# Amphibious load carrier without a driver

**Who needs it**
- Rescue services, grid operators and supply units take stores across flood water, bog and unsafe ground without risking a driver.
- We build to order, mostly single vehicles with the customer's own radio fit; 60 a year in all.

**Product**
- An uncrewed, battery-electric, four-wheeled amphibious vehicle, rated at 65.4 kW on our 350 V system.

**Work**
- Payload: 1,700 kg on land, 1,250 kg afloat.
- Takes two Euro pallets (800 x 1,200 mm) in line. Long loads may stick out at both ends.
- Moves and steers itself afloat; turns on the spot on land.
- 18 km/h on firm ground.
- Climbs 40 degrees with full payload, and holds there without power.
- Pulls 24.5 kN from either end, on a 50 mm square drawbar with a 16 mm pin.
- Ground pressure up to 25 kPa and clearance of at least 350 mm, both with full payload.
- Driven by camera and radio from 8 km in line of sight.
- 5 hours of mixed work on a charge. Recharges within 8 hours from 400 V, 32 A, through an IEC 62196 type 2 plug.
- Emergency stop to ISO 13850. Can be towed with a dead battery.

**Limits**
- Length 4.5 m, so that three fit a 13.6 m trailer.
- Width 2.55 m, the road limit.
- Height 2.4 m with antennas stowed.
- Unladen mass 2.7 t.
- Mud, dust, immersion to the waterline, air up to 40 °C.

**Cost**
- 140,000 euros a vehicle for parts and labour.
- 30,000 euros in all for special tooling.

# The design

## What the loads add up to

I budget 2,300 kg unladen, so the full vehicle weighs 4,000 kg, or 39.2 kN. On 40 degrees it needs 39.2 x sin 40 = 25.2 kN. That is above the 24.5 kN pull, so the slope sets the drive. Afloat it weighs 3,550 kg.

## Floating within 4.5 m

Between wide tyres there is room for a hull 1.2 m across. Sunk by 0.48 m, a plain box of that width must be 3.55 / (1.2 x 0.48) = 6.2 m long to float alone. So the tyres must float too. I choose four low-pressure tyres of 1,660 x 580 mm. At 4 t I estimate a waterline 1,025 mm above the ground, 85 mm below the top of the deck rails. The hull then displaces 1.64 m³ and the wheels must supply 2.36 m³.

Each tyre has 26 cross ribs that paddle. A propeller would need its own drive and would hang where the stumps are.

The tyres are also the only springs. At 21 kPa a laden wheel stands on 9.8 / 21 = 0.47 m², a patch about 0.8 m long, and sinks by about 100 mm. The lowest drain plug, at 534 mm, comes down to about 430 mm.

## An open deck, with the equipment over the wheels

An equipment block at one end would stop long loads. I put the equipment under the deck and in two housings above the wheels instead. That leaves a deck 1,080 mm wide between the posts and 3,256 mm long, open at both ends. Two Euro pallets take 800 x 2,400 mm.

On 40 degrees a full load pushes 1.7 x 9.81 x sin 40 = 10.7 kN along this open deck, and would slide off. So four lashing eyes of 12 mm plate are welded to bow and stern, just below the deck, where long loads pass over them. A strap from the two eyes of one end round the far end of the load takes 5.4 kN in each leg.

The hull and frame are S355 steel, since they are welded tight and carry the pull. The housings carry little, so their skins are 2 mm aluminium: 5.4 kg/m², against 15.7 for steel. The deck is 15 mm plywood on foam gaskets. If four cross joists share 16.7 kN evenly, under pallets 800 mm wide, a 60 x 40 x 3 mm joist sees about 100 MPa. If the two 80 x 40 x 3 mm seam joists take it all, they see about 200 at their screw holes, against a yield of 355.

The antenna's tip stands at 2,845 mm, over the height limit, so it folds flat.

## No room for steered wheels

A tyre turned by 30 degrees reaches 830 x sin 30 + 290 x cos 30 = 666 mm sideways from its centre. With the wheels 950 mm off the middle, only 568 mm would remain for the hull. Fixed wheels that skid round need no such room.

At 5.5 kN of side force per tyre, 0.56 of its load, turning on the spot takes 4 x 5.5 x 1.004 = 22 kN m. The drives give 28.5 x 0.95 = 27 kN m.

## One motor for each side

When one wheel alone has grip, it should get all the torque of its side. Four wheel motors would each have to be sized for that, and would run under water. One 32.7 kW motor a side, chained to both axles, does it from inside the hull.

- **Peak:** 150 N m x 36 x 0.95 = 5,130 N m at the reducer. The 13 and 30 tooth sprockets raise this to 11.8 kN m, or 14.3 kN at the tyre and 28.5 kN for both sides.
- **Rated:** 62 N m gives 11.8 kN in all, enough for about 17 degrees. Steeper slopes use peak torque for a limited time.
- **Speed:** 5,400 / 36 x 13 / 30 = 65 rpm, or 20.3 km/h on a round tyre and about 19.5 on a flattened one.
- **Brake:** 150 N m holds 30 kN at the tyres, against 25.2.

Each drive reaches 91 mm past the centreline, so the two lie 157 mm ahead of and behind the middle.

## Chains that can pull 55 kN

If one wheel takes all, the chain pulls 5,130 / 0.0929 = 55.2 kN. The super-heavy ANSI 140H chain is allowed 56.9 kN. Idlers would add bearings, so the axle's bearing housing slides on its seat instead: 4 mm toward the drive for fitting, 24 mm away for wear. An M16 jack screw pushes it and backs it.

The axle is 42CrMo4. Its neck of 71 mm outside and 45 mm inside sees 201 MPa in torsion at 11.8 kN m. The long chain pulls 103 mm from the neck's end and can add 55.2 x 0.103 = 5.7 kN m, or 193 MPa of bending; together that is about 400 MPa. In a skid turn, side force and weight bend the 90 mm bearing seat with 5.5 x 0.83 + 9.8 x 0.145 = 6.0 kN m. That is ±89 MPa at the shoulder in every turn of the wheel, so the shoulder has a ground R1.6 fillet. Fatigue at neck and shoulder, notches included, is still to be worked out.

## Air through the frame

A tyre on a rock should pass its air to the other three. Separate pipes would take up floor space, so the 80 x 40 mm floor ring of the frame is welded tight and serves as the air line. Each hollow axle ends in a rotary swivel, with an elbow hose and a shut-off valve to the ring.

## Energy, heat and wires

Twelve 29.6 V modules in series give 355 V and 78 kWh. They lie low, in two cases ahead of and behind the drives. Over 5 hours that allows 15.6 kW on average. The 15 kW charger needs 5.2 hours plus losses.

The radiator rejects an estimated 9.5 kW at 35 K, for 8.8 kW of loss. It draws its air through the housing, above the water. Cables and coolant hoses run under the deck and rise inside the middle posts, which they leave at 1,810 mm.

## Making sixty without press tools

The tooling limit rules out pressed panels and moulded hulls. Skins and hull sheets are laser-cut, and bent where needed; the inner walls are punched and beaded on a turret press. Most frame members are sawn hollow section. Axles are turned, hobbed and ground. The 240 bearing housings a year justify a sand-casting pattern. Wheel covers are spun over one mandrel. Motors, reducers, chains, bearings, valves and most electrical units are bought.

The axle seats are milled loose, then welded in on a mandrel that lines up opposite sides.

## Building and mending it

The welded hull gets its bearing units first, then drives, chains, valves and hull electrics. The housings with their equipment follow, then batteries, wheels and deck. The battery cases pass between the top rails and can be hoisted out the same way. The service disconnect lies under a screw-in hatch in the rear deck board. A hand pump behind the left side lid lifts both brakes for towing.

## Check against the brief

- **Drive rating:** met, 2 x 32.7 kW on 355 V nominal.
- **Payload on land:** 1,700 kg on two pallets met by the joist sum; point loads on the plywood and the pull on the lashing eyes to be tested.
- **Payload afloat, moving and steering in water:** to be tested. The estimate leaves more than 85 mm below the top of the deck rails.
- **Pallets and long loads:** met.
- **Turning on the spot:** met at peak torque by the sum on soil, if rolling drag takes less than 27 - 22 = 5 kN m; dry asphalt with full payload to be tested.
- **Speed:** about 19.5 km/h by estimate. 18 km/h needs a rolling radius of 735 mm, to be confirmed with the tyre's maker.
- **40 degrees:** missed with full payload until the load's height has a limit. Holding met, 30 kN against 25.2, or 26.1 if it weighs 2,445 kg unladen. Force isn't shown: 28.5 kN then leaves 2.4 for rolling drag, 8% of the load on the wheels. Grip, rolling drag, time at peak torque and tipping to be tested; soft ground leaves little reserve, and the common centre of gravity must stay below 1.004 / tan 40 = 1.20 m, so the load must be low. At 1.20 m it already tips, and lower still if the brakes drop on the way down, so a limit that covers both has to be worked out from the weighed vehicle. A tilt sensor on the control board ends climbs beyond 40 degrees: the controller eases the motors to a stand and allows only the way back. If the lower tyres sink 100 mm deeper than the upper ones, the body leans atan(100 / 2,008) = 2.9 degrees more than the ground, so the sensor's set point must allow for that and is still to be found on the weighed vehicle. The brakes' 30 kN is for round tyres: the lower ones, which carry most of the weight there, sink by over 100 mm, so 12.5 kN m a side holds more than that, and 2 x 12.5 / 0.73 = 34 kN if all four sink by 100 mm.
- **Pull:** 24.5 kN met at peak torque on firm ground with full payload, given grip; 28.5 kN leaves 4 for rolling drag. Unladen it weighs about 24 kN and would slip first, so the buyer must be asked whether he needs the pull without a load. The 16 mm pin sees 61 MPa in double shear.
- **Ground pressure:** to be tested; the tyres run at up to 21 kPa.
- **Clearance:** met, about 430 mm laden at 21 kPa.
- **Radio:** to be tested. The horizon to a 2 m mast is 4.12 x (√2.8 + √2) = 12.7 km.
- **5 hours:** to be tested. **Recharge:** met by charger power.
- **Emergency stop:** the button opens the contactors and drops the brakes; to be tested to ISO 13850. The only button is on the left tail; one for the remote driver isn't in the model yet. **Dead tow:** met by the hand pump, but the towed wheels make the motors generate, so a towing speed has to be set.
- **Size:** length met at 3,804 mm, height met at 2,110 mm stowed. Width is 2,530 mm over the rubber flaps; to be measured. Flaps 10 mm wider on each side would leave nothing for tolerances, and these still cover the tyres, which are 2,480 mm across.
- **Mass:** not shown until weighed. The budget is 2,300 kg; a first sum of the pieces gives about 2,445 kg, 9% under the limit.
- **40 °C, mud, dust and immersion:** to be tested. Cooling has an estimated 8% in hand at rated power; the heat at peak torque must be added to that sum.
- **Cost and tooling:** not costed yet, which must be done before release. Flat-cut sheet, sawn sections and bought drives serve both.

Some weak spots stay open. The chain has 3% in hand at the drive's peak. If the brake slips with one wheel holding, it pulls 5,400 / 0.0929 = 58.1 kN, above the 56.9 allowed, so the brake's torque or the chain must change. The power box sits almost wholly below the waterline, behind a tight hull and one bilge pump. A leak could put 355 V into the water, so the box, the converter, the inverters and the motors are bought sealed to IP67, plugs included. The battery cases are our own, and their seal is to be tested to IP67, with the sockets and disconnects on their lids. An insulation fault already opens the contactors in both battery cases, though that leaves the vehicle adrift; how it is then fetched is a question for the buyer. The deck boards share the hull's twist, so they must be screwed down for laden driving. The side walls of the deck rails bend locally where the joists meet them, and the stress there needs a sum.

The model that follows has no limit yet for the load's height on slopes, and that holds up its release. So do the brake's pull on the chain, the tilt sensor's set point, the costing and the test of the battery cases' seal.

design.py (build123d, millimetres) builds the pieces and their assembly, and ends with product, the parts list, where each made piece names the folder of its shop programs. Its other words: bodies: what moves as one, the first standing still; joins: how the copies of a body hold; joints: a tree, each at 0 in the pose drawn; stops: copies that meet at the end of a range; couples: gears, screws, belts and cables; rolls: how it runs on the floor; cables: drawn only; order: each copy with the way it comes from, and how far; show: about six seconds of the product at work; along: threaded on before the wire is fixed; carries: the load of its use; yearly: how many are made in a year; spec: the ratings, loads, sizes and flows of such a product; drives: what moves each axis; tools: tool points with their payload; unit: two parts of one bought reducer or screw. Part 1 of 5:

FILE: design.py
"""An uncrewed, amphibious, skid-steered 4x4 carrier. x points to its left, y to the rear, z up."""
import functools
import math

from build123d import *


FRONT, REAR = -1, 1
ENDS = (FRONT, REAR)
GREEN, BLACK = "#6f8f6e paint", "#1c1d1f paint"


def sin(degrees):
    return math.sin(math.radians(degrees))


def cos(degrees):
    return math.cos(math.radians(degrees))


def tan(degrees):
    return math.tan(math.radians(degrees))


# ---- Wheels: sizes along the axle count from the middle of the tyre
AXLE_Y, HUB_Z, TRACK_X = 1004, 830, 950  # with new chains
TYRE_R, TYRE_HALF, TYRE_WALL, CROWN_R = HUB_Z, 290, 14, 802
RIBS, RIB_W, RIB_HALF = 26, 22, 258
RIB_PHASES = (6.5, 3, 4, 1.5)  # left front, left rear, right rear, right front
RIM_D, RIM_HALF, RIM_BORE = 635, 245, 540  # ETRTO 25 inch bead seat
FLANGE_T, LEDGE_D, BEAD_ROOM, BEAD_GRIP = 20, 660, 12, 1.5  # the ring squeezes the bead against the ledge
BARREL_D, BARREL_T, DISC_T = 590, 10, 20  # the barrel is the well that lets a bead pass the ledges, and holds the disc's edge in a skid turn
RING_D, RING_BORE, RING_T = 690, 580, 6
BEAD_BOLTS, BEAD_R, BEAD_TAP_DEPTH = 12, 301, 14  # blind, since the tyre's air lies behind them
COVER_R, COVER_T, COVER_STEPS, COVER_STEP = 287, 1.5, (255, 185, 115, 68), 8
COVER_SCREWS, COVER_SCREW_R = 3, 279
WHEEL_BOLTS, WHEEL_BOLT_R = 8, 105
CUP_D, CUP_L, CUP_SEAT_L, CUP_COLLAR, CUP_BORE, CUP_SCREW_R, PILOT_D = 90, 38, 28, (122, 8), 32, 53, 70
PIPE_D, PIPE_T, PIPE_Z, SPIGOT_L, WHEEL_HOSE_D, WHEEL_HOSE_R = 38, 4, 80, 35, 46, 50  # air way into the tyre
DISC_WINDOW_R, DISC_WINDOW_D = 205, 90

# ---- Hull: inside faces of the sheets
WALL_X, SKIN, HULL_T = 600, 2, 2.5
HULL_X = WALL_X + SKIN
FLOOR_Z, FLOOR_Y, BOW_Y, BOW_Z, DECK_Z, SEAM_Z = 548, 1090, 1628, 892, 1110, 1060
RAKE = math.degrees(math.atan2(BOW_Z - FLOOR_Z, BOW_Y - FLOOR_Y))
RAKE_L = math.hypot(BOW_Z - FLOOR_Z, BOW_Y - FLOOR_Y)
WEAR_HALF, WEAR_MARGIN, RUB_STRIP, RUB_STRIP_L = 460, 14, 10, 569
NOTCH_W, RIM_H, RIM_W = 112, 20, 40
BUMPER, BUMPER_Y, BUMPER_Z, STAY_X = 60, 1738, 985, 545
RECEIVER_T, RECEIVER_L, TOW_PIN_D = 4, 162, 16.5  # takes a 50 mm drawbar and a 16 mm pin
STERN_BAR_D, STERN_BAR_T, STAY_T, STERN_STAYS = 48, 4, 8, (-STAY_X, -18, 18, STAY_X)
BOARD_T, GASKET_T, GASKET_FITTED = 15, 2, 1.4
DECK_GASKET_T, DECK_GAP = 6, 4
DECK_HATCH_D, DECK_HATCH_HOLE, DECK_HATCH_RIM = 160, 176, (210, 5)  # over the service disconnect
PULL_X, PULL_Y, PULL_W, PULL_L, PULL_DEPTH = 300, 1480, 60, 84, 9
DRAIN_Y, DRAIN_D, DRAIN_H, DRAIN_SEAL_T, WEEP_D, WEEP_Z = (920, 1065), 40, 16, 1.5, 5, 4.5  # on both sides of each end air bar
PAD_W, PAD_L, PAD_T, RIVET_NUT_D, WASHER_T = 30, 100, 10, 9, 1.6  # the deck's gasket runs round the posts on pads
TOW_GUSSET_X, TOW_GUSSET_L, TOW_GUSSET_T = 27, 150, 6
LASH_X, LASH_L, LASH_H, LASH_T, LASH_HOLE, LASH_HOLE_AT = 480, 55, 90, 12, 28, (28, 30)  # hole: out from the sheet, down from the deck

# ---- Frame
POST_W, POST_T, POST_WALL, MID_POST_T, MID_POST_Y = 60, 40, 2, 50, 500
POST_X, INNER_X = WALL_X - POST_W / 2, WALL_X - POST_W
TUBE_T, RAIL_H, END_H, VENT_D = 3, 100, 120, 5
BAR_W, BAR_H = 80, 40  # the floor ring is the air line that the four tyres share
BAR_TOP = FLOOR_Z + BAR_H
BEARER_Y, BEARER_T, LIMBER_H, LIMBER_X, LIMBER_W = 340, 4, 10, 200, 50  # bilge water passes under the bearers
JOIST_W, JOIST_H, JOIST_Y, SEAM_W, SEAM_ROW = 60, 40, 360, 80, 21
RUNNER_X, RUNNER_W, RUNNER_T, RUNNER_FROM, RUNNER_TO = 355, 100, 10, 350, 1080
SEAT_T, SEAT_HALF, SEAT_CORNER, SEAT_RIB = 20, 175, (32, 45), (20, 40)  # axle seats
SHELF_Z, SHELF_T, SHELF_HALF, SHELF_Y, STAND_T, STAND_HALF = 790, 6, 408, (1110, 1450), 6, 220
DUCT_D, RAIL_DUCT_D, DUCT_LOW_Z, DUCT_HIGH_Z = 40, 50, 1055, 1810  # the middle posts carry the cables and hoses

# ---- Sponsons: inside faces of the skins
ROOF_Z, ROOF_Y, KNEE_Y, CHIN_Z, SLOPE, SWEEP = 1942, 1330, 1703, 1495, 33.5, 13.6
KNEE_Z = ROOF_Z - (KNEE_Y - ROOF_Y) * tan(SLOPE)
LEAN = math.degrees(math.atan2(KNEE_Y - BOW_Y, CHIN_Z - DECK_Z))
SIDE_X, LAP_X, BEVEL, LAP, CREASE_R = 1190, 545, 50, 30, 10
ARCH_Z, ARCH_IN, ARCH_OUT, ARCH_FALL, VALLEY_Y, VALLEY_Z = 1766, 600, 1240, 30, 150, 1325
ARCH_RISE = math.degrees(math.atan2(ARCH_Z - VALLEY_Z, ARCH_IN - VALLEY_Y))
COVE_X, COVE, TAB, LIP_X, GUSSET_X, GUSSET_Z = 700, 96, 28, 1225, 637, 1400
FLAP_X, FLAP_T, FLAP_TIP_Y, FLAP_LAP = 1265, 5, 1902, 70
FLAP_TIE, FLAP_TIE_Y, FLAP_TIE_EDGE = (42, 54), (1594, 1800), 9  # under the seam between two flaps, at nose and tail
BEADS = ((1520, 670, 1320), (1350, 575, 1560), (1182, 575, 1560))  # height, from, to
BEAD_TOP, BEAD_H, BEAD_CORNER = 10, 3, 3
STIFFENER, STIFFENERS = (25, 15), ((1655, 440, 8), (1460, 310, 6))  # angle behind the middle bay; height, last rivet and number of rivets of each row
LEG_STRIP, NOSE_FLANGE = (52, 380), 26
LID_X, LID_TOP, LID_LAP, SLOT_W, FILTER_T, MESH_T = (620, 1120), 18, 22, 22, 10, 1
NOSE_LID, TAIL_LID = (368, 243), (432, 432)  # inner and outer edge, down the slope
SLOT_X, SLOT_FIRST = (647, 1090), 50
NOSE_SLOTS, NOSE_PITCH, TAIL_SLOTS, TAIL_PITCH = (1090,) * 5 + (995, 860), 40, 10, 37.5
PLATE = ((705, 128), (1002, 128), (1000, 252), (695, 310))  # camera plate: x, down the slope
PORTS = ((773, 1834, 62), (882, 1826, 66))  # x, height, diameter
HEADLAMP = ((48, 1666, 14), (499, 1725, 14), (556, 1642, 12), (541, 1611, 12), (77, 1547, 12), (48, 1574, 12))  # along the face, height, corner
TAIL_LAMP, TAIL_LAMP_L, TAIL_LAMP_H, TAIL_LENSES = (282, 1615), 445, 90, (-165, -55, 55, 165)
LAMP_DEPTH, LAMP_PLATE_T, LAMP_RIM, LAMP_LAP = 20, 3, 4, 8
FLOODS, FLOOD, FLOOD_T = ((122, 1616), (305, 1640)), 94, 14
MARKERS, MARKER_L, MARKER_W, MARKER_T, MARKER_TILT = ((398, 1655), (441, 1661), (484, 1667)), 96, 28, 16, 32
EYE = (213, 1628)
STOP_BUTTON, MAIN_SWITCH, EARTH_Z = (50, 1525), (540, 1590), 1720
HATCH = ((120, 1372), (470, 1715), (470, 1789))  # half of the side lid: y, z
HATCH_LAP, HINGE_Y, HINGE_Z, HINGE_OUT, HATCH_OPEN = 15, 410, 1797, 8, 110
LATCH_Y, LATCH_Z = 190, 1500
LID_GASKET_T, LID_GAP = 3, 2
MAST_X, MAST_Y, MAST_Z, MAST_D, MAST_L, MAST_FOOT = 730, -455, 2055, 60, 790, 88
MOUNT_X, MOUNT_T, MOUNT_Y, MOUNT_TOP, LOCK_R = 650, 4, (-490, -360), 2110, 24
DOUBLER, DOUBLER_T = (150, 220), 4  # under the roof
GNSS_X, GNSS_Y, GNSS_D, GNSS_H = 845, 1190, 150, 75

# ---- Axles: sizes along the axle are the vehicle's x
AIR_BORE, SWIVEL_SEAT, NUT_THREAD = 45, 60, 70
INNER_BEARING, OUTER_BEARING = (80, 125, 29), (90, 140, 32)  # 32016 X, 32018 X
CONE_R, SHOULDER_R = 2, 1.6  # 32018 X: the corner of its bore clears the fillet at the axle's shoulder
INNER_SEAL, OUTER_SEAL = (100, 125, 12), (110, 140, 15)
SWIVEL_BEARING, SWIVEL_SEAL = (60, 78, 10), (60, 75, 8)
AXLE_FROM, NUT_X, HUB_X, INNER_BEARING_X, OUTER_BEARING_X, WHEEL_X, AXLE_TO = 356, 412, 424, 560, 773, 900, 925
HOUSING_FROM, HOUSING_TO, HOUSING_D, HOUSING_WAIST, HOUSING_NOSE, HOUSING_CORE = 547, 821, 150, 140, 168, 114
HOUSING_FLANGE_D, HOUSING_FLANGE_T, HOUSING_BOLT_R, HOUSING_BOLT_ANGLES = 284, 36, 103, (14, 42)  # from the upright, above and below the axle
TAKE_UP, BOLT_SLOT_W, HEAVY_WASHER, JACK_D, JACK_L = (-4, 24), 13.5, (13, 35, 5), 16, 130  # a housing slides so far along its seat, away from the drive
SEAT_Y, SEAT_TRAVEL = AXLE_Y + sum(TAKE_UP) / 2, TAKE_UP[1] - TAKE_UP[0]
ABUTMENT_D, ABUTMENT_L = 126, 8  # 32018 X: Da 125 to 131, with 6 of room for the cage
HOUSING_TAP_DEPTH = 27  # blind, so that no water passes the bolts
SPOT_D, SPOT_DEPTH, SEAT_BORE, SEAT_GROOVE = 288, 1, 150.3, (248, 4, 2.3)  # the housing bears on bare steel; groove for a 245 x 3 O-ring: middle, width, depth
HOUSING_X, DRAFT = WALL_X - SPOT_DEPTH, 1.2
AXLE_FLANGE_D, AXLE_FLANGE_T, AXLE_FLANGE_BORE, FACING, WELD_DEPTH, WELD_ROOT = 250, 25, 104, 0.3, 11, 3  # the flange is faced after welding
HUB_D, HUB_BAND_D = 112, 122
AXLE_SPLINE, AXLE_TEETH, HUB_TEETH = (1.5, 50, 20, 0), (71.25, 78), (72.5, 78.6)  # involute: module, teeth, pressure angle, shift; diameters on shaft and in hub
SPLINE_TO, NECK_FROM, NECK_TO, NECK_D, NECK_R, BACKLASH = 520, 528, 547, 71, 3.5, 0.12  # the hob runs out in the neck
SWIVEL_X, SWIVEL_TO, SWIVEL_D, SWIVEL_SCREW_R, SWIVEL_BEARING_X, SWIVEL_SEAL_X = 346, 404, 96, 39, 394, 369
HOSE_BORE, HOSE_D, HOSE_R, BARB_L = 50, 60, 55, 30
VALVE_X, BOSS, BOSS_R, BOSS_H, BOSS_BORE, PORT_D = 236, (116, 62), 20, 20, 40, 34
PORT_SCREW_X, PORT_TAP_DEPTH, PORT_FLANGE_T, PORT_GROOVE = 48, 14, 10, (48, 4, 2.3)  # groove for a 45 x 3 O-ring: middle, width, depth
VALVE_PAD, ACTUATOR_Z, ACTUATOR_SCREW_Y = (40, 76, 50), 70, 31  # pad: distance from the axis, width, height
VALVE_Z = BAR_TOP + BOSS_H

# ---- Drives
PITCH, ROLLER_D, CHAIN_W, LINK_H = 44.45, 25.4, 25.4, 42.2  # ANSI 140, heavy series; 57 over its pins
TOOTH_W, TOOTH_EASE, EASE_ANGLE, SPROCKET_T, TOOTH_RING_R = 23.5, 5, 60, 25, 186  # ANSI B29.1 tooth width and side chamfer
CHAIN_PLATE_T, OUTER_LINK_H = 6.4, 36.4
SMALL_TEETH, LARGE_TEETH, LINKS, REDUCTION = 13, 30, (60, 74), 36
DRIVE_Y, CHAIN_X = -157, (505, 444)  # the left drive; planes of its front and rear chain
SPANS = (AXLE_Y + DRIVE_Y, -AXLE_Y + DRIVE_Y)
PINION_L, PINION_HUB, PINION_FILLET = CHAIN_X[0] - CHAIN_X[1], 100, 1
OUTPUT_SPLINE, OUTPUT_TEETH, PINION_TEETH, OUTPUT_D = (2, 34, 30, -0.05), (65.4, 69.6), (66, 70), 80  # DIN 5480 70 x 2 x 34
PINION_X = CHAIN_X[1] - PINION_L / 2
LIGHTENING, LIGHTENING_R, LIGHTENING_D, CLAMP_HOLES_R = 8, 128, 80, 78  # a key reaches the housing bolts through the holes
CRADLE_X, CRADLE_T, CRADLE_HALF, CRADLE_TOP, SPIGOT_D, GUSSET_T, GUSSET_L = 396, 12, 180, DECK_Z - RAIL_H, 130, 8, 150
TIE_L, TIE_W, TIE_T, TIE_Y, OIL_HOLE_D = 182, 70, 12, 143, 4.2
REDUCER_BOLT_R, REDUCER_L, REDUCER_D, REDUCER_FLANGE_T, MOTOR_L, MOTOR_D = 140, 158, 220, 18, 235, 190
BRAKE_D, BRAKE_L, BRAKE_BOLT_R, BRAKE_DISC_D, BRAKE_SEAT_D, BRAKE_SEAT_T = 217, 86, 98, 160, 254, 16
MOTOR_BOLT_R, MOTOR_SHAFT, MOTOR_KEY = 107.5, 38, (10, 8, 50, 5)  # IEC flange FF215; DIN 6885 A: width, height, length, depth in the shaft
MOTOR_X = CRADLE_X - REDUCER_L
BRAKE_X = MOTOR_X - MOTOR_L
SPIGOT_BORE, COOLANT_HOSE_D, BILGE_BORE, BILGE_HOSE_D, RELEASE_HOSE_D = 12, 18, 19, 25, 6
CORE, CORE_SUNK, TANK_W, SHROUD_T, FAN_D, FAN_T, RADIATOR_FLANGE_T = (450, 364, 60), 8, 25, 18, 305, 28, 2  # the core passes the opening under the louvre
EARTH_COLLAR = (12, 3)

# ---- Battery and electrics
PACK_X, PACK_Y, PACK_HALF_X, PACK_HALF_Y, PACK_H, PACK_T, PACK_LIP = 15, 685, 395, 228, 285, 3, 26  # each case stands off the middle, away from its long chain
PACK_RIM_T, EAR_X, EAR_W, EAR_L, EAR_HOLE = 8, 200, 50, 27, 14
PACK_Z, SKID_X, SKID_W, SKID_Y = BAR_TOP + 2 * RUNNER_T + PACK_T, 320, 30, 266
MODULES, MODULE, MODULE_PITCH, MODULE_LUG_Y, POLE_Y, LEDGE_T = 6, (126, 392, 240), 129, 212, 150, 15
LEDGE_L, LEDGE_W, SKID_L = 2 * PACK_HALF_X - 20, 20, 2 * SKID_Y + 30
TRAY_T, INVERTER_AT = 6, (-245, -180)
BOX_Z, BOX_HALF, BOX_DEPTH, BOX_LIP, STANDOFF_H, ENTRY_Z = 1780, (150, 100), 60, 20, 10, 22
FOOT_T, FOOT_W, PLUG_L, GROMMET_D, GLAND_D, COAX_D = 8, 18, 20, 20, 20, 6
PCB, PCB_T, PCB_HOLES = (220, 130), 1.6, [(x, y) for x in (-104, 0, 104) for y in (-59, 59)]


# ---- Helpers
def outline(corners):
    """A closed outline through corners (u, v), or (u, v, radius) where it is rounded."""
    points, runs = [Vector(*c[:2]) for c in corners], []
    for k, (p, corner) in enumerate(zip(points, corners)):
        back, on = (points[k - 1] - p).normalized(), (points[(k + 1) % len(points)] - p).normalized()
        if len(corner) > 2 and corner[2]:
            half, r = back.get_angle(on) / 2, corner[2]
            runs.append((p + back * (r / tan(half)), p + (back + on).normalized() * (r / sin(half) - r), p + on * (r / tan(half))))
        else:
            runs.append((p,))
    with BuildSketch() as sketch:
        with BuildLine():
            for last, run in zip(runs[-1:] + runs, runs):
                if (last[-1] - run[0]).length > 1e-6:
                    Line(last[-1], run[0])
                if len(run) == 3:
                    ThreePointArc(*run)
        make_face()
    face = sketch.face()
    return face if face.normal_at().Z > 0 else -face


def inset(corners, by):
    """The corners of an outline whose sides lie further in, by one size or by one for each side."""
    points = [Vector(*c[:2]) for c in corners]
    sides = list(zip(points, points[1:] + points[:1]))
    turn = math.copysign(1, sum(a.cross(b).Z for a, b in sides))
    normals = [Vector(0, 0, turn).cross(b - a).normalized() for a, b in sides]
    by, moved = by if isinstance(by, list) else [by] * len(points), []
    for k, p in enumerate(points):
        m, n = normals[k - 1], normals[k]
        moved.append((p.X + (by[k - 1] * n.Y - by[k] * m.Y) / m.cross(n).Z, p.Y + (by[k] * m.X - by[k - 1] * n.X) / m.cross(n).Z, *corners[k][2:]))
    return moved


def rounded(corners, r):
    return [(*c[:2], r) for c in corners]


def turned(profile):
    """A solid of revolution about z, from corners (radius, z)."""
    with BuildPart() as part:
        with BuildSketch(Plane.XZ):
            add(outline(profile))
        revolve(axis=Axis.Z)
    return part.part


def plate(corners, t, plane=Plane.XY):
    with BuildPart() as part:
        with BuildSketch(plane):
            add(outline(corners))
        extrude(amount=t)
    return part.part


def folded(panels, t, toward, *radii, gap=0.25):
    """Sheet of thickness t on one side of flat panels. Each panel is bent off the first one that it shares an edge with; other shared edges stay open seams.

    The radii are those inside the bends, panel by panel; the last one holds for the rest.
    """
    radii, panels = radii or (t,), [[Vector(p) for p in panel] for panel in panels]
    edges = lambda panel: list(zip(panel, panel[1:] + panel[:1]))
    normal = lambda panel: sum((a.cross(b) for a, b in edges(panel)), Vector()).normalized()
    shared = lambda one, other: next(((i, j) for i, (a, b) in enumerate(edges(one)) for j, (c, d) in enumerate(edges(other)) if (a - d).length + (b - c).length < 1e-3), None)
    if normal(panels[0]).dot(Vector(toward)) < 0:
        panels[0].reverse()
    setback, bends = [[0] * len(panel) for panel in panels], []
    for k, panel in enumerate(panels[1:], 1):
        parent = next(i for i in range(k) if shared(panels[i], panel) or shared(panels[i], panel[::-1]))
        if not shared(panels[parent], panel):
            panel.reverse()
        for other in range(parent, k):
            if pair := shared(panels[other], panel):
                a, b = edges(panels[other])[pair[0]]
                m, n, way = normal(panels[other]), normal(panel), (b - a).normalized()
                r = radii[min(k, len(radii)) - 1]
                radius = r if m.cross(n).dot(way) > 0 else -r - t
                setback[other][pair[0]] = setback[k][pair[1]] = abs(radius) * tan(m.get_angle(n) / 2) if other == parent else gap
                if other == parent:
                    bends.append((parent, k, *pair, a, way, m, n, radius))
    planes = [Plane(panel[0], x_dir=panel[1] - panel[0], z_dir=normal(panel)) for panel in panels]
    flats = [inset([tuple(plane.to_local_coords(p))[:2] for p in panel], by) for plane, panel, by in zip(planes, panels, setback)]
    solids = [plate(flat, t, plane) for flat, plane in zip(flats, planes)]
    for parent, k, i, j, a, way, m, n, radius in bends:
        spans = [sorted((planes[p].from_local_coords(flats[p][c % len(flats[p])]) - a).dot(way) for c in (e, e + 1)) for p, e in ((parent, i), (k, j))]
        start, stop = max(s[0] for s in spans), min(s[1] for s in spans)
        centre = a + way * start + m.cross(way) * setback[parent][i] - m * radius
        near, far = ([centre + v * size for v in (m, (m + n).normalized(), n)] for size in (radius, radius + t))
        section = Wire([Edge.make_three_point_arc(*near), Edge.make_line(near[2], far[2]), Edge.make_three_point_arc(*far[::-1]), Edge.make_line(far[0], near[0])])
        solids.append(Solid.extrude(Face(section), way * (stop - start)))
    return solids[0].fuse(*solids[1:], tol=1e-5).clean()


def tube(w, h, wall, length, mitres=(0, 0)):
    """Hollow section along y, w wide and h high, about its middle. The mitres shorten its underside."""
    with BuildPart() as part:
        with BuildSketch(Plane.XZ):
            RectangleRounded(w, h, 2 * wall)
            RectangleRounded(w - 2 * wall, h - 2 * wall, wall, mode=Mode.SUBTRACT)
        extrude(amount=length / 2 + h, both=True)
        for end, mitre in zip(ENDS, mitres):
            split(bisect_by=Plane((0, end * length / 2, 0), z_dir=(0, -end * cos(mitre), sin(mitre))))
    return part.part


def holes(spots, d, depth):
    with Locations(*spots):
        Hole(d / 2, depth)


def stub(spots, d, length):
    with Locations(*spots):
        Cylinder(d / 2, length, align=(Align.CENTER, Align.CENTER, Align.MIN))


def at(point, way=(0, 0, 1)):
    return Plane(point, z_dir=way).location


def mirrored(spots):
    return [at((-s.position.X, s.position.Y, s.position.Z), (-(w := s.z_axis.direction).X, w.Y, w.Z)) for s in spots]


def spread(first, last, count):
    return [first + (last - first) * (k / (count - 1)) for k in range(count)]


def circle(r, count, start=0, z=0, way=1):
    return [at((r * cos(start + 360 * k / count), r * sin(start + 360 * k / count), z), (0, 0, way)) for k in range(count)]


def corners_of(half_x, half_y, z=0, way=1):
    return [at((i * half_x, j * half_y, z), (0, 0, way)) for i in (-1, 1) for j in (-1, 1)]


def each(places, spots):
    return [place * spot for place in places for spot in spots]


def up(places, z):
    return [place * Pos(0, 0, z) for place in places]


FLIP = Rot(180, 0, 0)
HALVES = [Rot(0, 0, 0), Rot(0, 0, 180)]  # the right half is the left half turned round
OUT = (1, 0, 0)


# ---- Lines of the sponson
def slope_z(y, below=0):
    return ROOF_Z - (y - ROOF_Y) * tan(SLOPE) - below / cos(SLOPE)


def arch_z(y, below=0):
    return ARCH_Z - (y - ARCH_OUT) * tan(ARCH_FALL) - below / cos(ARCH_FALL)


def face_y(x, end):
    return KNEE_Y - (x - WALL_X) * tan(SWEEP if end == FRONT else 0)


def leg_y(z):
    return BOW_Y + (z - DECK_Z) * tan(LEAN)


def arch(below=0):
    """Foot, inner shoulder and outer shoulder of a wheel arch, as (y, z)."""
    return [(VALLEY_Y + below * tan(ARCH_RISE / 2), VALLEY_Z - below), (ARCH_IN + below * tan(ARCH_RISE / 2), ARCH_Z - below), (ARCH_OUT - below * tan(ARCH_FALL / 2), ARCH_Z - below)]


def eave(below):
    return ROOF_Y - below * tan(SLOPE / 2), ROOF_Z - below


def on_slope(end, x, down, above=0):
    normal = Vector(0, end * sin(SLOPE), cos(SLOPE))
    return at(Vector(x, end * (ROOF_Y + down * cos(SLOPE)), ROOF_Z - down * sin(SLOPE)) + normal * above, normal)


def slope_plane(end, above=0):
    """On the slope, x runs along the vehicle's x; y runs up the nose and down the tail."""
    spot = on_slope(end, 0, 0, above)
    return Plane(spot.position, x_dir=OUT, z_dir=spot.z_axis.direction)


def on_arch(end, x, y, above=0):
    normal = Vector(0, end * sin(ARCH_FALL), cos(ARCH_FALL))
    return at(Vector(x, end * y, arch_z(y)) + normal * above, normal)


def face_plane(end, side=1):
    """The inside of a nose or tail face: x runs outboard from the wall, y up."""
    sweep = SWEEP if end == FRONT else 0
    along = Vector(side * cos(sweep), -end * sin(sweep), 0)
    return Plane((side * WALL_X, end * KNEE_Y, 0), x_dir=along, z_dir=along.cross(Vector(0, 0, 1)))


def on_face(end, u, z, above=0, side=1):
    plane = face_plane(end, side)
    normal = plane.z_dir * (-end * side)
    return Plane(plane.from_local_coords((u, z)) + normal * above, x_dir=Vector(0, 0, 1).cross(normal), z_dir=normal).location


def face_at(end, x, z):
    return on_face(end, (x - WALL_X) / cos(SWEEP if end == FRONT else 0), z, SKIN)


# ---- Rivet rows of the left side
def face_rivets(end):
    return [face_at(end, x, arch_z(face_y(x, end)) + 16) for x in spread(COVE_X + 22, SIDE_X - 40, 8)]


def corner_rivets(end):
    y = face_y(SIDE_X, end)
    return [face_at(end, SIDE_X - 15, z) for z in spread(arch_z(y) + 45, slope_z(y, BEVEL) - 28, 4)]


def cheek_rivets(end):
    return [at((POST_X, end * (KNEE_Y + SKIN), (KNEE_Z + CHIN_Z) / 2 + z), (0, end, 0)) for z in spread(-72, 72, 4)]


def hood_rivets(end):
    return [at((SIDE_X + SKIN, end * y, slope_z(y, BEVEL + 18)), OUT) for y in spread(ROOF_Y + 5, face_y(SIDE_X, end) - 45, 3)]


def brow_rivets(end):
    return [on_slope(end, POST_X, down, SKIN) for down in (70, 225, 380)]


def nose_rivets():
    return [on_slope(FRONT, x, (face_y(x, FRONT) - ROOF_Y) / cos(SLOPE) - NOSE_FLANGE / 2 - 2, SKIN) for x in spread(680, 1080, 5)]


def on_leg(end):
    """The middle of a leg's outer face; y runs along it."""
    z = (DECK_Z + CHIN_Z) / 2
    return Plane((POST_X, end * leg_y(z), z), x_dir=OUT, z_dir=(0, end * cos(LEAN), -sin(LEAN))).location


def leg_rivets(end):
    return each([on_leg(end)], STRIP_RIVETS)


def stiffener_rivets(k):
    z, last, count = STIFFENERS[k]
    return [at((WALL_X, y, z), (-1, 0, 0)) for y in spread(-last, last, count)]


def liner_rivets(end):
    foot, inner, outer = (Vector(0, end * y, z) for y, z in arch(COVE + 16))
    tip = Vector(0, end * (KNEE_Y - 90), arch_z(KNEE_Y - 90, COVE + 16))
    points = [foot + (inner - foot) * k for k in (0.1, 0.26, 0.42, 0.58, 0.85)] + spread(inner, outer, 19)[1:-1:2] + spread(outer, tip, 8)[1::2]
    return [at(p + Vector(WALL_X, 0, 0), (-1, 0, 0)) for p in points]


def lip_rivets(end):
    x, normal = (SIDE_X + LIP_X) / 2 + 2, Vector(0, -end * sin(ARCH_RISE), cos(ARCH_RISE))
    foot, inner, outer = (Vector(x, end * y, z) for y, z in arch())
    return [*(at(p + normal * SKIN, normal) for p in spread(foot, inner, 7)[1::2]), *(at(p + Vector(0, 0, SKIN)) for p in spread(inner, outer, 7)[1::2]),
            *(on_arch(end, x, y, SKIN) for y in spread(ARCH_OUT + 50, face_y(SIDE_X, end) - 45, 3))]


def apron_rivets(end):
    return [on_arch(end, x, face_y(x, end) - 45, -FLAP_T) * FLIP for x in spread(COVE_X + 30, SIDE_X - 45, 4)]


def tie_place(end, side=1):
    spot = on_arch(end, side * (SIDE_X + 1), FLAP_TIE_Y[end == REAR])
    return Plane(spot.position, x_dir=OUT, z_dir=spot.z_axis.direction).location


def tie_rivets(end):
    return each([tie_place(end)], TIE_RIVETS)


TIE_RIVETS = corners_of(*(size / 2 - FLAP_TIE_EDGE for size in FLAP_TIE))
VALLEY_RIVETS = [at((WALL_X, y, VALLEY_Z - COVE - 16), (-1, 0, 0)) for y in spread(-150, 150, 4)]
EAVE_RIVETS = [at((SIDE_X + SKIN, y, ROOF_Z - BEVEL - 18), OUT) for y in spread(-1260, 1260, 37)]
ROOF_RIVETS = [at((POST_X, y, ROOF_Z + SKIN)) for y in spread(-1260, 1260, 8)]
SILL_RIVETS = [at((HULL_X, y, (SEAM_Z + DECK_Z) / 2), OUT) for y in spread(-1560, 1560, 11)]
REAR_POST_RIVETS = [at((HULL_X, MID_POST_Y, z), OUT) for z in (1180, 1320, 1460, 1650, 1870)]
POST_RIVETS = [Pos(0, -2 * MID_POST_Y) * spot for spot in REAR_POST_RIVETS] + REAR_POST_RIVETS
HEAD_RIVETS = [at((HULL_X, y, ROOF_Z - POST_T / 2), OUT) for y in spread(-1290, 1290, 12)]
STRIP_RIVETS = [at((0, y, SKIN)) for y in spread(30 - LEG_STRIP[1] / 2, LEG_STRIP[1] / 2 - 30, 6)]
DUCT_HOLES = [at((HULL_X, end * MID_POST_Y, DUCT_HIGH_Z), OUT) for end in ENDS]
WEAR_PLANE = Plane((0, -FLOOR_Y, FLOOR_Z), x_dir=OUT, z_dir=(0, -sin(RAKE), -cos(RAKE)))  # y runs up the bow
BOW_RIVETS = [WEAR_PLANE.location * Pos(x, up, 2 * HULL_T) for x, up in (
    *((x, up) for up in (55, 420, RAKE_L - 38) for x in spread(-WEAR_HALF + 20, WEAR_HALF - 20, 15)),
    *((side * (WEAR_HALF - 20), up) for side in ENDS for up in (115, 175, 235, 295, 355, 480, 540)),
    *((x, up) for x, up in ((-365, 530), (-290, 530), (-120, 100), (-130, 250), (-100, 365), (300, 100), (285, 250), (300, 365))))]


# ---- Sponson skins: aluminium sheet. The functions draw the left one, and mirror it for the right.
def handed(side):
    if side < 0:
        mirror(about=Plane.YZ, mode=Mode.REPLACE)


def roof(side):
    with BuildPart() as part:
        lines = [(LAP_X, *eave(0)), (SIDE_X - BEVEL, *eave(0)), (SIDE_X, *eave(BEVEL)), (SIDE_X, *eave(BEVEL + LAP))]
        add(folded([[(x, -y, z), (x, y, z), (u, v, w), (u, -v, w)] for (x, y, z), (u, v, w) in zip(lines, lines[1:])], SKIN, (0, 0, 1), CREASE_R))
        holes(EAVE_RIVETS + ROOF_RIVETS, 4.2, 5)
        if side > 0:
            holes(MOUNT_RIVETS, 6.2, 10)
            holes(GNSS_SCREWS, 5.5, 5)
            holes([GNSS_PLACE], 20, 5)
            holes([COAX_GROMMET], GROMMET_D, 5)
        handed(side)
    return part.part


def make_left_roof():
    return roof(1)


def make_right_roof():
    return roof(-1)


def lid_corners(end):
    inner, outer = NOSE_LID if end == FRONT else TAIL_LID
    return [(LID_X[0], end * LID_TOP), (LID_X[1], end * LID_TOP), (LID_X[1], end * outer), (LID_X[0], end * inner)]


def lid_screws(end):
    return [on_slope(end, x, abs(down), 2 * SKIN) for x, down in inset(lid_corners(end), LID_LAP / 2)]


TAIL_MIDDLE = (sum(LID_X) / 2, (LID_TOP + TAIL_LID[0]) / 2)
RADIATOR_PLACE = slope_plane(REAR, SKIN).location * Pos(-TAIL_MIDDLE[0], TAIL_MIDDLE[1])  # its flange lies on the right tail, under the louvre


def hood(end, side):
    """The sloping top of a nose or tail, with its bevel and the flange that laps the side."""
    with BuildPart() as part:
        top = lambda x, below=0: (x, end * eave(below)[0], eave(below)[1])
        low = lambda x, below=0: (x, end * (y := min(face_y(x, end), KNEE_Y)), slope_z(y, below))
        crease = SIDE_X - BEVEL
        add(folded([[top(LAP_X), top(crease), low(crease), *([low(WALL_X)] if end == FRONT else []), low(LAP_X)],
                    [top(crease), top(SIDE_X, BEVEL), low(SIDE_X, BEVEL), low(crease)],
                    [top(SIDE_X, BEVEL), top(SIDE_X, BEVEL + LAP), low(SIDE_X, BEVEL + LAP), low(SIDE_X, BEVEL)]], SKIN, (0, 0, 1), CREASE_R))
        extrude(slope_plane(end) * outline(rounded(inset(lid_corners(end), LID_LAP), 8)), 5, both=True, mode=Mode.SUBTRACT)
        holes(hood_rivets(end) + brow_rivets(end) + (nose_rivets() if end == FRONT else []), 4.2, 5)
        holes(lid_screws(end), 6.4, 6)
        handed(side)
    return part.part


def make_left_nose():
    return hood(FRONT, 1)


def make_right_nose():
    return hood(FRONT, -1)


def make_left_tail():
    return hood(REAR, 1)


def make_right_tail():
    return hood(REAR, -1)


def lamp_window(end, grow=0):
    if end == FRONT:
        return [(u, z, r + grow) for u, z, r in inset(HEADLAMP, -grow)]
    u, z = TAIL_LAMP
    return [(u + i * (TAIL_LAMP_L / 2 + grow), z + j * (TAIL_LAMP_H / 2 + grow), 30 + grow) for i, j in ((-1, -1), (1, -1), (1, 1), (-1, 1))]


def lamp_posts(end):
    return [(c[0], c[1]) for k, c in enumerate(lamp_window(end, LAMP_LAP + 7)) if k in (0, 1, 2, 5)] if end == FRONT else [c[:2] for c in lamp_window(end, 4)]


def face(end, side):
    """The upright end of a sponson, with the lamp window and the gusset that runs down the post. That of a nose has a flange under its hood."""
    with BuildPart() as part:
        point = lambda x, z: (x, end * min(face_y(x, end), KNEE_Y), z)
        top = lambda x, below=0: point(x, slope_z(face_y(x, end), below))
        low = lambda x: point(x, arch_z(face_y(x, end), max(COVE_X - x, 0)))
        drop = SKIN * (end == FRONT)
        knee, chin, lap = top(WALL_X, drop), point(WALL_X, CHIN_Z), [point(LAP_X, CHIN_Z), point(LAP_X, slope_z(KNEE_Y, drop))]
        main = [top(SIDE_X - BEVEL - CREASE_R / 2, drop), top(SIDE_X - BEVEL + CREASE_R / 2, CREASE_R / 2), top(SIDE_X, BEVEL), low(SIDE_X), low(COVE_X), low(GUSSET_X), chin]
        gusset = [chin, low(GUSSET_X), (WALL_X + 1, end * leg_y(GUSSET_Z), GUSSET_Z)]
        back = lambda x: (x, end * (y := face_y(x, end) - NOSE_FLANGE * cos(SLOPE)), slope_z(y, SKIN))
        flange = [knee, main[0], back(main[0][0] - 20), back(WALL_X + 20)]
        add(folded([main + [knee], gusset, [chin, knee, *lap[::-1]], flange] if end == FRONT else [main + lap, gusset], SKIN, (0, end, 0)))
        extrude(face_plane(end) * outline(lamp_window(end)), 5, both=True, mode=Mode.SUBTRACT)
        holes(face_rivets(end) + corner_rivets(end) + cheek_rivets(end) + (nose_rivets() if end == FRONT else []), 4.2, 5)
        holes([on_face(end, *p) for p in lamp_posts(end)], 7.1, 5)
        if (end, side) == (REAR, 1):
            holes([on_face(end, *spot) for spot in (STOP_BUTTON, MAIN_SWITCH)], 22.5, 5)  # IEC 60947 22 mm operators
        handed(side)
    return part.part


def make_left_nose_face():
    return face(FRONT, 1)


def make_right_nose_face():
    return face(FRONT, -1)


def make_left_tail_face():
    return face(REAR, 1)


def make_right_tail_face():
    return face(REAR, -1)


def make_leg_strip():
    """Carries the lap of a face on down the leg."""
    with BuildPart() as part:
        with BuildSketch():
            RectangleRounded(*LEG_STRIP, 2)
        extrude(amount=SKIN)
        holes(STRIP_RIVETS, 4.2, 5)
    return part.part


HATCH_CORNERS = [*HATCH, *((-y, z) for y, z in HATCH[::-1])]
HINGE_PLACES = [Plane((SIDE_X + HINGE_OUT, end * HINGE_Y, HINGE_Z), x_dir=OUT, z_dir=(0, -1, 0)).location for end in ENDS]
LATCH_PLACES = [Plane((SIDE_X + LID_GAP, end * LATCH_Y, LATCH_Z), x_dir=(0, end * sin(ARCH_RISE), -cos(ARCH_RISE)), z_dir=OUT).location for end in ENDS]
FIXED_LEAF_RIVETS = [at((3 - HINGE_OUT, 22, z), OUT) for z in (-16, 16)]
LID_FACE = LID_GAP + SKIN - HINGE_OUT
MOVING_LEAF_RIVETS = [at((3 + LID_FACE, -29, z), OUT) for z in (-16, 16)]
LATCH_RIVETS = [at((-20, y, SKIN)) for y in (-10, 10)]


def side_skin(side):
    with BuildPart() as part:
        halves, tabs = [], []
        for end in ENDS:
            y, inboard = face_y(SIDE_X, end), SIDE_X - TAB
            top, low = slope_z(y, BEVEL + 6), arch_z(y) + 32
            halves.append([(SIDE_X, end * v, z) for v, z in (eave(BEVEL + 6), (y, top), (y, low), (y - 8, arch_z(y - 8, -SKIN)), *arch(-SKIN)[:0:-1])])
            foot = arch(-SKIN)[0]
            halves[-1] += [(SIDE_X, end * (foot[0] + 4 * cos(ARCH_RISE)), foot[1] + 4 * sin(ARCH_RISE)), (SIDE_X, end * (foot[0] - 4), foot[1])]
            tabs.append([(SIDE_X, end * y, top), (SIDE_X, end * y, low), *((inboard, end * face_y(inboard, end), z) for z in (low, top))])
        add(folded([halves[0] + halves[1][::-1], *tabs], SKIN, (-1, 0, 0)))
        extrude(Plane.YZ.offset(SIDE_X) * outline(rounded(inset(HATCH_CORNERS, HATCH_LAP), 10)), 5, both=True, mode=Mode.SUBTRACT)
        holes(EAVE_RIVETS + [s for end in ENDS for s in hood_rivets(end) + corner_rivets(end)] + each(HINGE_PLACES, FIXED_LEAF_RIVETS), 4.2, 6)
        handed(side)
    return part.part


def make_left_side():
    return side_skin(1)


def make_right_side():
    return side_skin(-1)


def liner(end, side):
    """A wheel arch: three panels, coved down to the wall, with a lip for the flap and a tab for the face."""
    with BuildPart() as part:
        tip, wall = KNEE_Y - 32, HULL_X + SKIN
        row = lambda x, below, y: [(x, end * v, z) for v, z in (*arch(below), (y, arch_z(y, below)))]
        lip, crease = row(LIP_X, 0, face_y(SIDE_X, end) - 20), row(COVE_X, 0, face_y(COVE_X, end))
        cove, tab = row(wall, COVE, tip), row(wall, COVE + TAB, tip - 16)
        corner = row(SIDE_X - 10, 0, face_y(SIDE_X - 10, end))[3]
        strip = lambda a, b, k: [a[k], a[k + 1], b[k + 1], b[k]]
        upright = [crease[3], corner, *((x + d, end * face_y(x + d, end), z + 26) for (x, y, z), d in ((corner, 0), (crease[3], 6)))]
        add(folded([strip(lip, crease, 1), strip(lip, crease, 0), [lip[2], lip[3], corner, crease[3], crease[2]],
                    *(strip(crease, cove, k) for k in range(3)), *(strip(cove, tab, k) for k in range(3)), upright], SKIN, (0, 0, 1), *[CREASE_R] * 8, SKIN))
        holes(liner_rivets(end) + face_rivets(end), 4.2, 6)
        holes(lip_rivets(end) + apron_rivets(end), 6.2, 10)
        if side > 0:
            holes(*((CAMERA_SHELF_SCREWS, 6.6) if end == FRONT else ([BILGE_OUTLET], OUTLET_THREAD + 0.5)), 6)
        handed(side)
    return part.part


def make_left_front_arch():
    return liner(FRONT, 1)


def make_right_front_arch():
    return liner(FRONT, -1)


def make_left_rear_arch():
    return liner(REAR, 1)


def make_right_rear_arch():
    return liner(REAR, -1)


def make_bay_floor():
    """The bottom of the equipment bay between two arches."""
    with BuildPart() as part:
        rows = [(x, arch(below)[0][0] - 1.45, VALLEY_Z - below) for x, below in ((LIP_X, 0), (COVE_X, 0), (HULL_X + SKIN, COVE), (HULL_X + SKIN, COVE + TAB))]
        add(folded([[(x, -y, z), (x, y, z), (u, v, w), (u, -v, w)] for (x, y, z), (u, v, w) in zip(rows, rows[1:])], SKIN, (0, 0, 1), CREASE_R))
        holes(VALLEY_RIVETS, 4.2, 6)
        holes(BAY_SCREWS, 6.6, 6)
        holes([at((HULL_X + 20, y, VALLEY_Z - COVE + 18), (-1, 0, 1)) for y in (-100, 100)], 8, 5)  # drains
    return part.part


WALL_CORNERS = [(end * y, z) for end in ENDS for y, z in ((BOW_Y - 2, SEAM_Z), (leg_y(CHIN_Z) - 5, CHIN_Z), (KNEE_Y - 5, KNEE_Z), (ROOF_Y - 1, ROOF_Z - 2))[::end]]


def wall_holes():
    """Places and diameters. The equipment of both bays hangs on the same holes."""
    rivets = SILL_RIVETS + POST_RIVETS + HEAD_RIVETS + VALLEY_RIVETS + liner_rivets(FRONT) + liner_rivets(REAR) + stiffener_rivets(0) + stiffener_rivets(1)
    return [(rivets, 4.2), (DUCT_HOLES, DUCT_D), (WALL_SCREWS, 6.6), ([EARTH_PLACE], EARTH_COLLAR[0] + 4)]


def make_inner_wall():
    with BuildPart() as part:
        add(plate(WALL_CORNERS, SKIN, Plane.YZ.offset(WALL_X)))
        for skin, mode in ((HULL_X, Mode.ADD), (WALL_X, Mode.SUBTRACT)):  # stiffening beads, pressed outboard
            with BuildSketch(Plane.YZ.offset(skin)):
                for z, start, stop in BEADS:
                    with Locations(*((end * (start + stop) / 2, z) for end in ENDS)):
                        RectangleRounded(stop - start + 2 * BEAD_H, BEAD_TOP + 2 * BEAD_H, BEAD_CORNER + BEAD_H)
            extrude(amount=BEAD_H, taper=45, mode=mode)
        for spots, d in wall_holes():
            holes(spots, d, 10)
    return part.part


def stiffener_corner(k):
    """Where the heel of the angle lies, and half its length."""
    z, last, _ = STIFFENERS[k]
    return (HULL_X, 0, z - STIFFENER[0] / 2 - 1), last + 15


def stiffener(k):
    with BuildPart() as part:
        (flat, standing), (corner, half) = STIFFENER, stiffener_corner(k)
        with BuildSketch(Plane(corner, x_dir=OUT, z_dir=(0, -1, 0))):
            add(outline([(0, 0), (standing, 0), (standing, SKIN), (SKIN, SKIN), (SKIN, flat), (0, flat)]))
        extrude(amount=half, both=True)
        holes(stiffener_rivets(k), 4.2, 5)
    return part.part


def make_upper_stiffener():
    return stiffener(0)


def make_lower_stiffener():
    return stiffener(1)


# ---- Flaps: rubber sheet, riveted under the arches
def side_flap(end, side):
    with BuildPart() as part:
        root = SIDE_X + 2
        row = lambda x, y: [(x, end * v, z) for v, z in ((0.5, VALLEY_Z), *arch(), (y, arch_z(y)))]
        inner, outer = row(root, 1655 if end == FRONT else FLAP_TIP_Y), row(FLAP_X, 1500 if end == FRONT else FLAP_TIP_Y - 30)
        add(folded([[inner[k], inner[k + 1], outer[k + 1], outer[k]] for k in (2, 3, 1, 0)], FLAP_T, (0, 0, -1)))
        holes(lip_rivets(end) + tie_rivets(end), 6.2, 10)
        handed(side)
    return part.part


def make_left_front_flap():
    return side_flap(FRONT, 1)


def make_right_front_flap():
    return side_flap(FRONT, -1)


def make_left_rear_flap():
    return side_flap(REAR, 1)


def make_right_rear_flap():
    return side_flap(REAR, -1)

def apron(end, side):
    with BuildPart() as part:
        point = lambda x, y: (x, end * y, arch_z(y, max(COVE_X - x, 0)))
        root, tip = point(COVE_X, face_y(COVE_X, end) - FLAP_LAP), point(COVE_X, FLAP_TIP_Y)
        add(folded([[root, point(SIDE_X, face_y(SIDE_X, end) - FLAP_LAP), point(SIDE_X, 1655 if end == FRONT else FLAP_TIP_Y), tip],
                    [root, tip, point(WALL_X + 14, 1770), point(WALL_X + 14, KNEE_Y - FLAP_LAP)]], FLAP_T, (0, 0, -1)))
        holes(apron_rivets(end) + tie_rivets(end), 6.2, 10)
        handed(side)
    return part.part


def make_left_nose_flap():
    return apron(FRONT, 1)


def make_right_nose_flap():
    return apron(FRONT, -1)


def make_left_tail_flap():
    return apron(REAR, 1)


def make_right_tail_flap():
    return apron(REAR, -1)


def make_flap_tie():
    with BuildPart() as part:
        with BuildSketch(Plane.XY.offset(-FLAP_T)):
            RectangleRounded(*FLAP_TIE, FLAP_TIE_EDGE)
        extrude(amount=-SKIN)
        holes(TIE_RIVETS, 6.2, 10)
    return part.part


# ---- Lids on the slopes, drawn flat: x as on the left sponson, y as slope_plane() has it
def lid(end):
    with BuildPart() as part:
        add(plate(rounded(lid_corners(end), 4), SKIN))
        holes([Pos(*p) for p in inset(lid_corners(end), LID_LAP / 2)], 5.5, 5)
    return part.part


def make_nose_louvre():
    with BuildPart() as part:
        add(lid(FRONT))
        with BuildSketch():
            for k, outer in enumerate(NOSE_SLOTS):
                top, run = -SLOT_FIRST - k * NOSE_PITCH, 0 if outer == SLOT_X[1] else 85
                add(outline([(SLOT_X[0], top, 2), (outer, top, 1), (outer - run, top - SLOT_W, 2), (SLOT_X[0], top - SLOT_W, 2)]))
        extrude(amount=SKIN, mode=Mode.SUBTRACT)
    return part.part


def make_tail_louvre():
    with BuildPart() as part:
        add(lid(REAR))
        with BuildSketch():
            with Locations(*((sum(LID_X) / 2, SLOT_FIRST + 6 + k * TAIL_PITCH) for k in range(TAIL_SLOTS))):
                RectangleRounded(SLOT_X[1] - SLOT_X[0], SLOT_W, 2)
        extrude(amount=SKIN, mode=Mode.SUBTRACT)
    return part.part


def make_nose_filter():
    return plate(rounded(inset(lid_corners(FRONT), LID_LAP + 1.5), 8), MESH_T)


def make_tail_filter():
    """Keeps dust out of the electronics bay. The louvre over the radiator is an outlet, and has none."""
    return plate(rounded(inset(lid_corners(REAR), LID_LAP + 1.5), 8), FILTER_T)


PLATE_CORNERS = [(x, -down) for x, down in PLATE]
PLATE_RIVETS = [at((x, -down, 2 * SKIN)) for x, down in ((733, 137), (853, 137), (972, 137), (725, 294), (830, 275), (945, 253))]


def cut_ports(margin):
    """Long holes, round as the cameras see them."""
    with BuildSketch() as ports:
        for x, z, d in PORTS:
            with Locations((x, -(ROOF_Z - z) / sin(SLOPE))):
                SlotOverall(d / sin(SLOPE) - 12 + margin, d + margin, rotation=90)
    extrude(ports.sketch, 2 * SKIN, mode=Mode.SUBTRACT)


def make_camera_lid():
    with BuildPart() as part:
        add(lid(FRONT))
        cut_ports(6)
        holes(PLATE_RIVETS, 4.2, 5)
    return part.part


def make_camera_plate():
    with BuildPart() as part:
        add(plate(rounded(PLATE_CORNERS, 3), SKIN, Plane.XY.offset(SKIN)))
        cut_ports(0)
        holes(PLATE_RIVETS, 4.2, 5)
    return part.part


# ---- Side lids
def make_side_lid():
    with BuildPart() as part:
        add(plate(rounded(HATCH_CORNERS, 12), SKIN, Plane.YZ.offset(SIDE_X + LID_GAP)))
        holes(each(HINGE_PLACES, MOVING_LEAF_RIVETS) + each(LATCH_PLACES, LATCH_RIVETS), 4.2, 8)
        holes(LATCH_PLACES, 22.5, 5)
    return part.part


def make_lid_gasket():
    with BuildPart() as part:
        with BuildSketch(Plane.YZ.offset(SIDE_X + LID_GAP)):
            add(outline(rounded(inset(HATCH_CORNERS, 1), 11)))
            add(outline(rounded(inset(HATCH_CORNERS, HATCH_LAP), 10)), mode=Mode.SUBTRACT)
        extrude(amount=-LID_GASKET_T)
    return part.part


def make_hinge_leaf():
    """The fixed half of a friction hinge, with the lug that stops the lid."""
    with BuildPart() as part:
        face_x = 3 + LID_FACE
        lug = [(face_x * cos(HATCH_OPEN) + r * sin(HATCH_OPEN), face_x * sin(HATCH_OPEN) - r * cos(HATCH_OPEN)) for r in (5.5, 11)]
        with BuildSketch():
            add(outline([(-HINGE_OUT, 0), (0, 0), *lug, (4, 13), (3 - HINGE_OUT, 13), (3 - HINGE_OUT, 31), (-HINGE_OUT, 31)]))
            Circle(6)
        extrude(amount=26, both=True)
        Cylinder(6.1, 18.2, mode=Mode.SUBTRACT)
        for z in ENDS:
            with Locations((0, 0, z * 22)):
                Cylinder(2.5, 8)
        Cylinder(2.5, 52)
        holes(FIXED_LEAF_RIVETS, 4.2, 4)
    return part.part


def make_hinge_wing():
    with BuildPart() as part:
        with Locations((LID_FACE + 1.5, -22, 0)):
            Box(3, 30, 52)
        with Locations((LID_FACE + 1.5, -4, 0)):
            Box(3, 8, 18)
        Cylinder(6, 18)
        Hole(2.55)
        holes(MOVING_LEAF_RIVETS, 4.2, 4)
    return part.part


def make_latch_body():
    with BuildPart() as part:
        add(plate(rounded([(-28, -18), (13, -18), (13, 18), (-28, 18)], 6), -2))
        add(turned([(0, 0), (11, 0), (11, 8), (10, 9), (0, 9)]))
        Hole(5.05)
        holes(LATCH_RIVETS, 4.2, 8)
    return part.part


def make_latch_cam():
    with BuildPart() as part:
        add(plate(rounded([(-9, -9), (45, -9), (45, 9), (-9, 9)], 5), -3, Plane.XY.offset(-LID_GAP - SKIN - 0.05)))
        add(turned([(0, -LID_GAP - 3), (5, -LID_GAP - 3), (5, 9.1), (8, 9.1), (8, 11), (0, 11)]))
        stub([Pos(0, 0, 11)], 8, 4)
    return part.part


# ---- Lamps: a black surround and a plate behind each window. Flat pieces serve both sides, turned over.
def lamp_surround(end):
    with BuildPart() as part:
        with BuildSketch():
            add(outline(lamp_window(end, LAMP_LAP)))
            add(outline(lamp_window(end, -LAMP_RIM)), mode=Mode.SUBTRACT)
        extrude(amount=LAMP_DEPTH / 2, both=True)
    return part.part


def make_headlamp_surround():
    return lamp_surround(FRONT)


def make_tail_lamp_surround():
    return lamp_surround(REAR)


FLOOD_SCREWS = [at((x, 0, -LAMP_PLATE_T), (0, 0, -1)) for x in (-32, 32)]
MARKER_SCREWS = [at((0, y, MARKER_T - 4)) for y in (-38, 38)]
CLUSTER_SCREWS = [at((x, 0, -LAMP_PLATE_T), (0, 0, -1)) for x in (-110, 110)]


def make_headlamp_plate():
    with BuildPart() as part:
        with BuildSketch():
            add(outline(rounded(inset(HEADLAMP, [-LAMP_LAP if side == 3 else -LAMP_LAP - 13 for side in range(len(HEADLAMP))]), 6)))
        extrude(amount=LAMP_PLATE_T / 2, both=True)
        holes([Pos(*p) for p in lamp_posts(FRONT)] + each([Pos(*p) for p in FLOODS], FLOOD_SCREWS), 4.5, 10)
        holes([Pos(*p) for p in FLOODS + MARKERS], 11, 10)
        holes(each([Pos(*p) * Rot(0, 0, MARKER_TILT) for p in MARKERS], MARKER_SCREWS), 3, 20)
        holes([Pos(*EYE)], 12.5, 10)
    return part.part


def make_tail_lamp_plate():
    with BuildPart() as part:
        add(plate(rounded(lamp_window(REAR, 13), 9), LAMP_PLATE_T, Plane.XY.offset(-LAMP_PLATE_T / 2)))
        holes([Pos(*p) for p in lamp_posts(REAR)] + each([Pos(*TAIL_LAMP)], CLUSTER_SCREWS), 4.5, 10)
        holes([Pos(*TAIL_LAMP)], 11, 10)
    return part.part


BACK = [at((0, 0, 0), (0, 0, -1))]


def make_flood_lamp():
    with BuildPart() as part:
        with BuildSketch():
            RectangleRounded(FLOOD, FLOOD, 8)
        extrude(amount=FLOOD_T)
        with Locations((0, 0, FLOOD_T)), GridLocations(22, 22, 4, 4):
            Cone(10, 4, 5, align=(Align.CENTER, Align.CENTER, Align.MIN))
        stub(BACK, 10, 14)
        holes(FLOOD_SCREWS, 4, 12)
    return part.part


def make_marker_lamp():
    with BuildPart() as part:
        with BuildSketch():
            RectangleRounded(MARKER_W, MARKER_L, 11)
        extrude(amount=MARKER_T)
        chamfer(part.edges().group_by(Axis.Z)[-1], 3)
        stub(BACK, 10, 14)
        with Locations(*(spot * Pos(0, 0, 4) for spot in MARKER_SCREWS)):
            CounterBoreHole(1.7, 3.5, 4)
    return part.part


def make_tail_lamp():
    with BuildPart() as part:
        with BuildSketch():
            RectangleRounded(TAIL_LAMP_L - 24, TAIL_LAMP_H - 20, 24)
        extrude(amount=14)
        with Locations(*((x, 0, 14) for x in TAIL_LENSES)):
            add(turned([(0, 0), (31, 0), (31, 4), (20, 10, 20), (0, 10)]))
        stub(BACK, 10, 14)
        holes(CLUSTER_SCREWS, 4, 12)
    return part.part


def make_driving_camera():
    return turned([(0, -14), (6, -14), (6, 0), (19, 0), (19, 20), (14, 20), (14, 17), (8, 20, 10), (0, 20)])


def make_stop_button():
    return turned([(0, -36), (11, -36), (11, 0), (15, 0), (15, 10), (9, 10), (9, 18), (20, 18), (20, 29, 8), (0, 29)])


def make_main_switch():
    with BuildPart() as part:
        add(turned([(0, -44), (11, -44), (11, 0), (15, 0), (15, 9, 2), (0, 9)]))
        with Locations((0, 0, 17)):  # its key
            Box(4, 22, 16)
    return part.part


def make_stop_nut():
    with BuildPart() as part:
        with BuildSketch():
            RegularPolygon(14, 6, major_radius=False)
            Circle(11, mode=Mode.SUBTRACT)
        extrude(amount=6)
    return part.part


# ---- Antennas
MAST_PLACE = Plane((MAST_X, MAST_Y, MAST_Z), x_dir=OUT, z_dir=(0, 1, 0)).location  # local y points down
MOUNT_RIVETS = [at((MOUNT_X + x, sum(MOUNT_Y) / 2 + y, ROOF_Z + SKIN + MOUNT_T)) for x in (22, 46) for y in (-36, 36)]
COAX_GROMMET = at((MAST_X + 84, MAST_Y, ROOF_Z + SKIN))
DISC_SPRING_H = 1.65
PIVOT_BOLT = at((MOUNT_X - 2.5 - DISC_SPRING_H, MAST_Y, MAST_Z), (-1, 0, 0))
LOCK_SCREW = at((MOUNT_X - 1.6, MAST_Y + LOCK_R, MAST_Z), (-1, 0, 0))
CLAMP_FACE = MOUNT_X + MOUNT_T
CLAMP_HALF, CLAMP_H, CLAMP_OUT, CLAMP_STEP = (20, 33), 80, 42, (16, 16)  # the step lays the antenna's plug open: from the axis outward, and along the mast
FEED, FEED_THREAD, FEED_L, FEED_PLUG_L = at((MAST_D / 2, 0, 0), OUT), 11, 8, 32  # TNC socket on the pivot's axis
GNSS_PLACE = Pos(GNSS_X, GNSS_Y, ROOF_Z + SKIN)
GNSS_SCREWS = each([GNSS_PLACE], circle(35, 3, 90, -SKIN, -1))


def make_antenna_mount():
    """A channel with a foot. The lock screw runs in its curved slot."""
    with BuildPart() as part:
        x, (a, b), z = MOUNT_X + MOUNT_T, (MOUNT_Y[0] + MOUNT_T, MOUNT_Y[1] - MOUNT_T), ROOF_Z + SKIN + MOUNT_T
        wings = [[(x, y, z), (x, y, MOUNT_TOP), (x + 20, y, MOUNT_TOP), (x + 36, y, z + 6)] for y in (a, b)]
        add(folded([[(x, a, z), (x, b, z), (x, b, MOUNT_TOP), (x, a, MOUNT_TOP)], [(x, a, z), (x, b, z), (x + 54, b - 10, z), (x + 54, a + 10, z)], *wings], MOUNT_T, (-1, 0, 0), 5))
        holes(MOUNT_RIVETS, 6.2, 6)
        holes([PIVOT_BOLT], 12.5, 3 * MOUNT_T)
        with BuildSketch(Plane.YZ.offset(MOUNT_X)):
            with Locations((MAST_Y, MAST_Z)):
                SlotArc(Edge.make_circle(LOCK_R, start_angle=0, end_angle=90), 8.4)
        extrude(amount=MOUNT_T, mode=Mode.SUBTRACT)
    return part.part


def make_mount_doubler():
    with BuildPart() as part:
        with BuildSketch(Plane.XY.offset(ROOF_Z)):
            with Locations((HULL_X + 8 + DOUBLER[0] / 2, sum(MOUNT_Y) / 2)):
                RectangleRounded(*DOUBLER, 20)
        extrude(amount=-DOUBLER_T)
        holes(MOUNT_RIVETS, 6.2, 12)
    return part.part
